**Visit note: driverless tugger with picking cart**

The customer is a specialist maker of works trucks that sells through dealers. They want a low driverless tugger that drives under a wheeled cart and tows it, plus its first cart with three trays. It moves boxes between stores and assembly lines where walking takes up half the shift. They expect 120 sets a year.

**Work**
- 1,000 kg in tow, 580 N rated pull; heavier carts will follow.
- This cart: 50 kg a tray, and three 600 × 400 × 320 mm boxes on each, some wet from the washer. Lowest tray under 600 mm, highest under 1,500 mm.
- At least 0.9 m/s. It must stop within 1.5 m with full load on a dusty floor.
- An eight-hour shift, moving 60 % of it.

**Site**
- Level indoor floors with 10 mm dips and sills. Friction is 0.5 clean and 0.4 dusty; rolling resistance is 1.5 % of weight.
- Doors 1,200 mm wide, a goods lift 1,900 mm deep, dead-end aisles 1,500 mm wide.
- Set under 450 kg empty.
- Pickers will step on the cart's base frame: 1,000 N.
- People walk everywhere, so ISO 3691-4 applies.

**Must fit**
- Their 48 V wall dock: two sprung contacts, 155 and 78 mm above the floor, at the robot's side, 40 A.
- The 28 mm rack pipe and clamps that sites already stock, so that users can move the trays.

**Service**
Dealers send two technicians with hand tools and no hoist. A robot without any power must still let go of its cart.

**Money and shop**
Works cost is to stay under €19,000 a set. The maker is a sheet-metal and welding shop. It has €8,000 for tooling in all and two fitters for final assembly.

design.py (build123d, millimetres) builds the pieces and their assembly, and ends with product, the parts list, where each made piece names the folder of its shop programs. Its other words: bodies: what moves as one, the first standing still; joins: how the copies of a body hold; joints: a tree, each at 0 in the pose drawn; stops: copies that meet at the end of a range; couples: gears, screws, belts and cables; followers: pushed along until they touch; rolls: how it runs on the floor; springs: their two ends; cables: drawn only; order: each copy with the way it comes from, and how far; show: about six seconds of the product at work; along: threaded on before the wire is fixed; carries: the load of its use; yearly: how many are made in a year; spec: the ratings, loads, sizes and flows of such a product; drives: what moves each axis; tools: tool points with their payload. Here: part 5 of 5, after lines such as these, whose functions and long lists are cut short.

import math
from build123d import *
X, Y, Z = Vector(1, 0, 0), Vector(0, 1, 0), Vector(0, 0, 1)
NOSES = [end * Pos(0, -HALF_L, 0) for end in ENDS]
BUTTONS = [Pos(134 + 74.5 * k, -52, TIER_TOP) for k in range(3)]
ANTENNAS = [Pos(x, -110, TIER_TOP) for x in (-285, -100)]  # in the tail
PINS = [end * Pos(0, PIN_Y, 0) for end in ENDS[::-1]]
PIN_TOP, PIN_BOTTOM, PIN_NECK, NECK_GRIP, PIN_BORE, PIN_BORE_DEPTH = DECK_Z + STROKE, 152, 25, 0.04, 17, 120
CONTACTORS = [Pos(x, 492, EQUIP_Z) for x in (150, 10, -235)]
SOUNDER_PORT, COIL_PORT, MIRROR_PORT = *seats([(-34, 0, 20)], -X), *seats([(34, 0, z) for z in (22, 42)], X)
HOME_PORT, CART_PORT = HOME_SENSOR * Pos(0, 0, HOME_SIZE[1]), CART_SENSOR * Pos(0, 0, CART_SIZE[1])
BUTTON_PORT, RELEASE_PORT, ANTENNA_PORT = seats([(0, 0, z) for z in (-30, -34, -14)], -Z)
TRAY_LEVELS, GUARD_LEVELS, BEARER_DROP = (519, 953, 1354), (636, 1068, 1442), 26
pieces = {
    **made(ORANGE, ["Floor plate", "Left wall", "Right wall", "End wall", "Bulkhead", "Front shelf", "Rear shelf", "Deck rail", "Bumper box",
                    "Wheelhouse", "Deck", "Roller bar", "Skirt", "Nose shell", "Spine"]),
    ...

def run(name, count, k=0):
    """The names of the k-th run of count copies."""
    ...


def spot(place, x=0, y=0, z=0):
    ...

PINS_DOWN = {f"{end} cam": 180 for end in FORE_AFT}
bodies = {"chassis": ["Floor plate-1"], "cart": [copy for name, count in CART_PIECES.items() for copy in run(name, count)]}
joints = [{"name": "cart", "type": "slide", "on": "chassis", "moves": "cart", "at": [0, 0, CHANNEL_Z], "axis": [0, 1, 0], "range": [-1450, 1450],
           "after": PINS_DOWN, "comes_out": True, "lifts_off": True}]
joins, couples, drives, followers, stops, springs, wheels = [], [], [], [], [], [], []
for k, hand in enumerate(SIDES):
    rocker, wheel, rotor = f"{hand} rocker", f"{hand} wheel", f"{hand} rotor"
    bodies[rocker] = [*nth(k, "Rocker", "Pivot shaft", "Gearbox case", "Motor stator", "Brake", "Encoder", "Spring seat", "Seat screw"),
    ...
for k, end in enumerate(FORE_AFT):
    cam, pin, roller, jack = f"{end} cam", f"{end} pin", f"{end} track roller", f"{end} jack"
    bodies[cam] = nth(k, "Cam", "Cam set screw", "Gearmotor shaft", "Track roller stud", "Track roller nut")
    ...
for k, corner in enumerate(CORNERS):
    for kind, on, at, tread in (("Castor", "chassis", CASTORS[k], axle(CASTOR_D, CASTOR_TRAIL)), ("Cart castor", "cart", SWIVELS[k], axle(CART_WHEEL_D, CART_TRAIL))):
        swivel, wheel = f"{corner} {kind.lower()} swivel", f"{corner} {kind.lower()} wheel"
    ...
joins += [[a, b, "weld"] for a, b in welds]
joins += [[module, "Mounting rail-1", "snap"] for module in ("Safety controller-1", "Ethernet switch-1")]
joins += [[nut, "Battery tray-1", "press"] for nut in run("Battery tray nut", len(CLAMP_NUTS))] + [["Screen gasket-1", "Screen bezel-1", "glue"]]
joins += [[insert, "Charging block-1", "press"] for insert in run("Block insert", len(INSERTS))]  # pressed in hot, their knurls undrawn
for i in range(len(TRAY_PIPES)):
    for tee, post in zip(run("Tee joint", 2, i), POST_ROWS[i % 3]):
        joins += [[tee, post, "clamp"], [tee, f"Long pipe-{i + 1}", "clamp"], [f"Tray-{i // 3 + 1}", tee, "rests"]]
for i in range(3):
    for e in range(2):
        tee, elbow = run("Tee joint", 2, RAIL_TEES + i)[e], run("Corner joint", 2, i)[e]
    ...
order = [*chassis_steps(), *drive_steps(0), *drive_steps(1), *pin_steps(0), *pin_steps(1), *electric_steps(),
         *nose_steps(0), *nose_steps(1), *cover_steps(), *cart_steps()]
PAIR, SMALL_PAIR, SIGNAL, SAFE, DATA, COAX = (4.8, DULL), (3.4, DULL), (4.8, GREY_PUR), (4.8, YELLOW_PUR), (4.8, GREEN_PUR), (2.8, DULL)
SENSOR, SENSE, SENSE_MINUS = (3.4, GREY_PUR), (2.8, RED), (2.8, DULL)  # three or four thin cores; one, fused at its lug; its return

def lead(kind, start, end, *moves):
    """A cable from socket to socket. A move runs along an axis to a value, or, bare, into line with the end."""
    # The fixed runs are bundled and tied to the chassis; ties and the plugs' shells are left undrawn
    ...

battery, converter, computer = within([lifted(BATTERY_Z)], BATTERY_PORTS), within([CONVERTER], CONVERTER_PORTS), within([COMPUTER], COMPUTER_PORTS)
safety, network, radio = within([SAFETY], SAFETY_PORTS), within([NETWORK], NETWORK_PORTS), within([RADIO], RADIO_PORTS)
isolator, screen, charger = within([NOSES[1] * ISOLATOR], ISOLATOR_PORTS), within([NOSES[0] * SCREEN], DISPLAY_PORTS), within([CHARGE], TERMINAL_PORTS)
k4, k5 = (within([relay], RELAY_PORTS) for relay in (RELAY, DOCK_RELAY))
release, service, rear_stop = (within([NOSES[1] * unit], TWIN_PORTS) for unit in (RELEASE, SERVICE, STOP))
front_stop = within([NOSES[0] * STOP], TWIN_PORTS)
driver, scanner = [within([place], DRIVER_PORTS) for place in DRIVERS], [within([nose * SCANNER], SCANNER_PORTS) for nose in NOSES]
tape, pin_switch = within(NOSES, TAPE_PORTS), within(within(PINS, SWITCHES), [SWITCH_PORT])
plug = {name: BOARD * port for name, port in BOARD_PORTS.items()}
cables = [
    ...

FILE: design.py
    lead(SMALL_PAIR, plug["mirror contact"], CONTACTORS[0] * MIRROR_PORT, (Z, 196), (X, -84), (Y, -404), (Z, 220), (X, 228), Y, Z),
    lead(SMALL_PAIR, plug["left release"], driver[0][8], (Z, 208), (X, -240), Y, (X, -268), (Z, 168), X),
    lead(SMALL_PAIR, plug["right release"], driver[1][8], (Z, 212), (X, 24), (Y, -424), (X, 228), (Y, 288), (X, 268), Y, X),
    # Safety chain
    lead(SAFE, scanner[0][0], safety[25], (Y, -356), (Z, 264), X, Y),
    lead(SAFE, scanner[1][0], safety[30], (Y, 372), (Z, 228), (X, 228), (Y, -380), (X, 180), (Y, -412), X, (Z, 260), Y),
    lead(SAFE, front_stop[0], safety[6], (Z, 220), (X, 176), (Y, -584), (Z, 260), Y, X),
    lead(SAFE, rear_stop[1], safety[16], (Z, 200), (X, -240), (Z, 232), (Y, -500), (X, -64), (Z, 264), X, Y),
    lead(SIGNAL, NOSES[0] * BUTTONS[0] * BUTTON_PORT, safety[2], (Z, 224), (Y, -584), (X, 100), (Z, 256), X, Y),
    lead(SIGNAL, NOSES[0] * BUTTONS[1] * BUTTON_PORT, safety[4], (Z, 224), (X, 240), (Y, -584), (Z, 256), X, Y),
    lead(SIGNAL, NOSES[0] * BUTTONS[2] * BUTTON_PORT, safety[5], (Z, 216), X, (Y, -548), (Z, 256), Y),
    lead(SMALL_PAIR, pin_switch[0], safety[26], X, (Z, 264), Y),
    lead(SMALL_PAIR, pin_switch[1], safety[27], X, (Z, 264), Y),
    lead(SMALL_PAIR, pin_switch[2], safety[21], (X, -104), (Z, 204), (Y, 228), (X, 224), (Y, -412), (Z, 260), (Y, -444), X, Y),
    lead(SMALL_PAIR, pin_switch[3], safety[22], (X, -224), (Z, 216), Y, (Z, 272), X),
    lead(SENSOR, PINS[0] * HOME_PORT, safety[18], (X, -112), (Z, 232), (Y, -440), (Z, 260), (X, 132), Y, X),
    lead(SENSOR, PINS[1] * HOME_PORT, safety[20], (X, 200), (Z, 232), (X, 224), (Y, -372), X, (Z, 272), Y),
    lead(SENSOR, PINS[0] * CART_PORT, safety[19], (Z, 228), Y, (Z, 264), X),
    lead(SENSOR, PINS[1] * CART_PORT, safety[23], (Z, 228), (X, 236), (Y, -372), (Z, 264), (X, 268), Y, X),
    lead(SIGNAL, CONTACTORS[0] * COIL_PORT, safety[15], (X, 240), (Z, 224), (Y, -404), (X, 280), (Z, 256), Y, X),
    lead(SIGNAL, CONTACTORS[1] * COIL_PORT, safety[14], (X, 60), (Y, 384), (Z, 232), (X, 240), (Y, -368), (X, 288), (Y, -524), (Z, 264), X, Y),
    lead(SIGNAL, CONTACTORS[2] * COIL_PORT, safety[13], (X, -184), (Z, 264), (X, -232), (Y, -216), (X, 160), (Y, -460), X, Y),
    lead(SENSOR, k4[2], safety[12], (Z, 268), (X, 232), Y, X),
    lead(SENSOR, k5[2], safety[11], (Z, 268), (X, -236), (Y, -464), X, Y),

    lead(SAFE, driver[0][3], safety[28], (Z, 100), (X, -80), (Z, 268), (Y, 228), (X, 224), Y, X),
    lead(SAFE, driver[1][3], safety[29], (Z, 212), (X, 236), (Y, -404), (Z, 256), X, Y),
    lead(SIGNAL, safety[8], plug["signals"], (Z, 264), (Y, -524), X, Y),
    lead(PAIR, safety[1], plug["pin loop"], (Z, 256), (Y, -480), (X, 80), (Z, 200), Y, X),
    # Data
    lead(SIGNAL, computer[2], screen[1], (Y, -396), (Z, 216), X, Y),
    lead(SIGNAL, computer[3], battery[2], (Y, -388), Z, X),
    lead(SIGNAL, computer[1], driver[1][7], (Y, -388), (X, 240), (Y, -356), (Z, 204), (Y, 308), X, Y),
    lead(SIGNAL, driver[1][6], driver[0][7], (Z, 144), (Y, 388), X, Y),
    lead(DATA, computer[4], network[3], (Y, -396), (Z, 256), X, Y),
    lead(DATA, safety[7], network[1], (Z, 264), (X, 288), (Y, -480), X, Y),
    lead(DATA, radio[2], network[4], (Z, 256), (X, 236), (Y, -348), (X, 204), (Y, -380), X, Y),
    lead(DATA, scanner[0][1], network[5], (Y, -632), (X, 80), (Z, 76), (Y, -380), X, (Z, 256), Y),
    lead(DATA, scanner[1][1], network[2], (Y, 364), (Z, 152), X, (Z, 260), (X, 240), (Y, -368), (X, 304), Y, X),
    lead(COAX, radio[1], NOSES[1] * ANTENNAS[0] * ANTENNA_PORT, (Z, 216), (X, 252), Y, X),
    lead(COAX, radio[0], NOSES[1] * ANTENNAS[1] * ANTENNA_PORT, (Z, 212), (X, 156), (Z, 240), Y, X),
]

product = {
    "name": "Under-ride tugger AMR with three-tray cart",
    "yearly": 120,
    "pieces": pieces,
    "bodies": bodies,
    "joins": joins,
    "joints": joints,
    "stops": stops,
    "couples": couples,
    "followers": followers,
    "springs": springs,
    "drives": drives,
    "rolls": {"along": [0, -1, 0], "wheels": wheels},
    # It is laid out for 1,000 kg in tow, a pull of 580 N (the pins are tried with 1,030); as a payload only this cart's is listed
    "tools": [{"on": tray, "at": [0, 0, z], "payload_kg": 50} for tray, z in zip(run("Tray", 3), TRAY_LEVELS)],
    "carries": [{"on": [tray], "newtons": 500} for tray in run("Tray", 3)],
    "cables": cables,
    "order": order,
    "show": [{"light": True, "seconds": 0.3},
             {"move": {"roll": 500, "front left cart castor swivel": 22, "rear left cart castor swivel": -6}, "seconds": 1.2},
             {"move": PINS_DOWN, "seconds": 1},
             {"move": {"roll": 1600, "cart": 1100}, "seconds": 1.6},
             {"move": {"roll": 500, "cart": 0}, "seconds": 1.6},
             {"move": {cam: 0 for cam in PINS_DOWN}, "seconds": 1}],
    "spec": {"grams": 365000, "volts": 48, "run_hours": 8,
             "loads": [{"on": pin, "newtons": 1030, "way": [0, 1, 0], "at": spot(at, z=PIN_TOP - 15)} for pin, at in zip(run("Tow pin", 2), PINS)]},
}
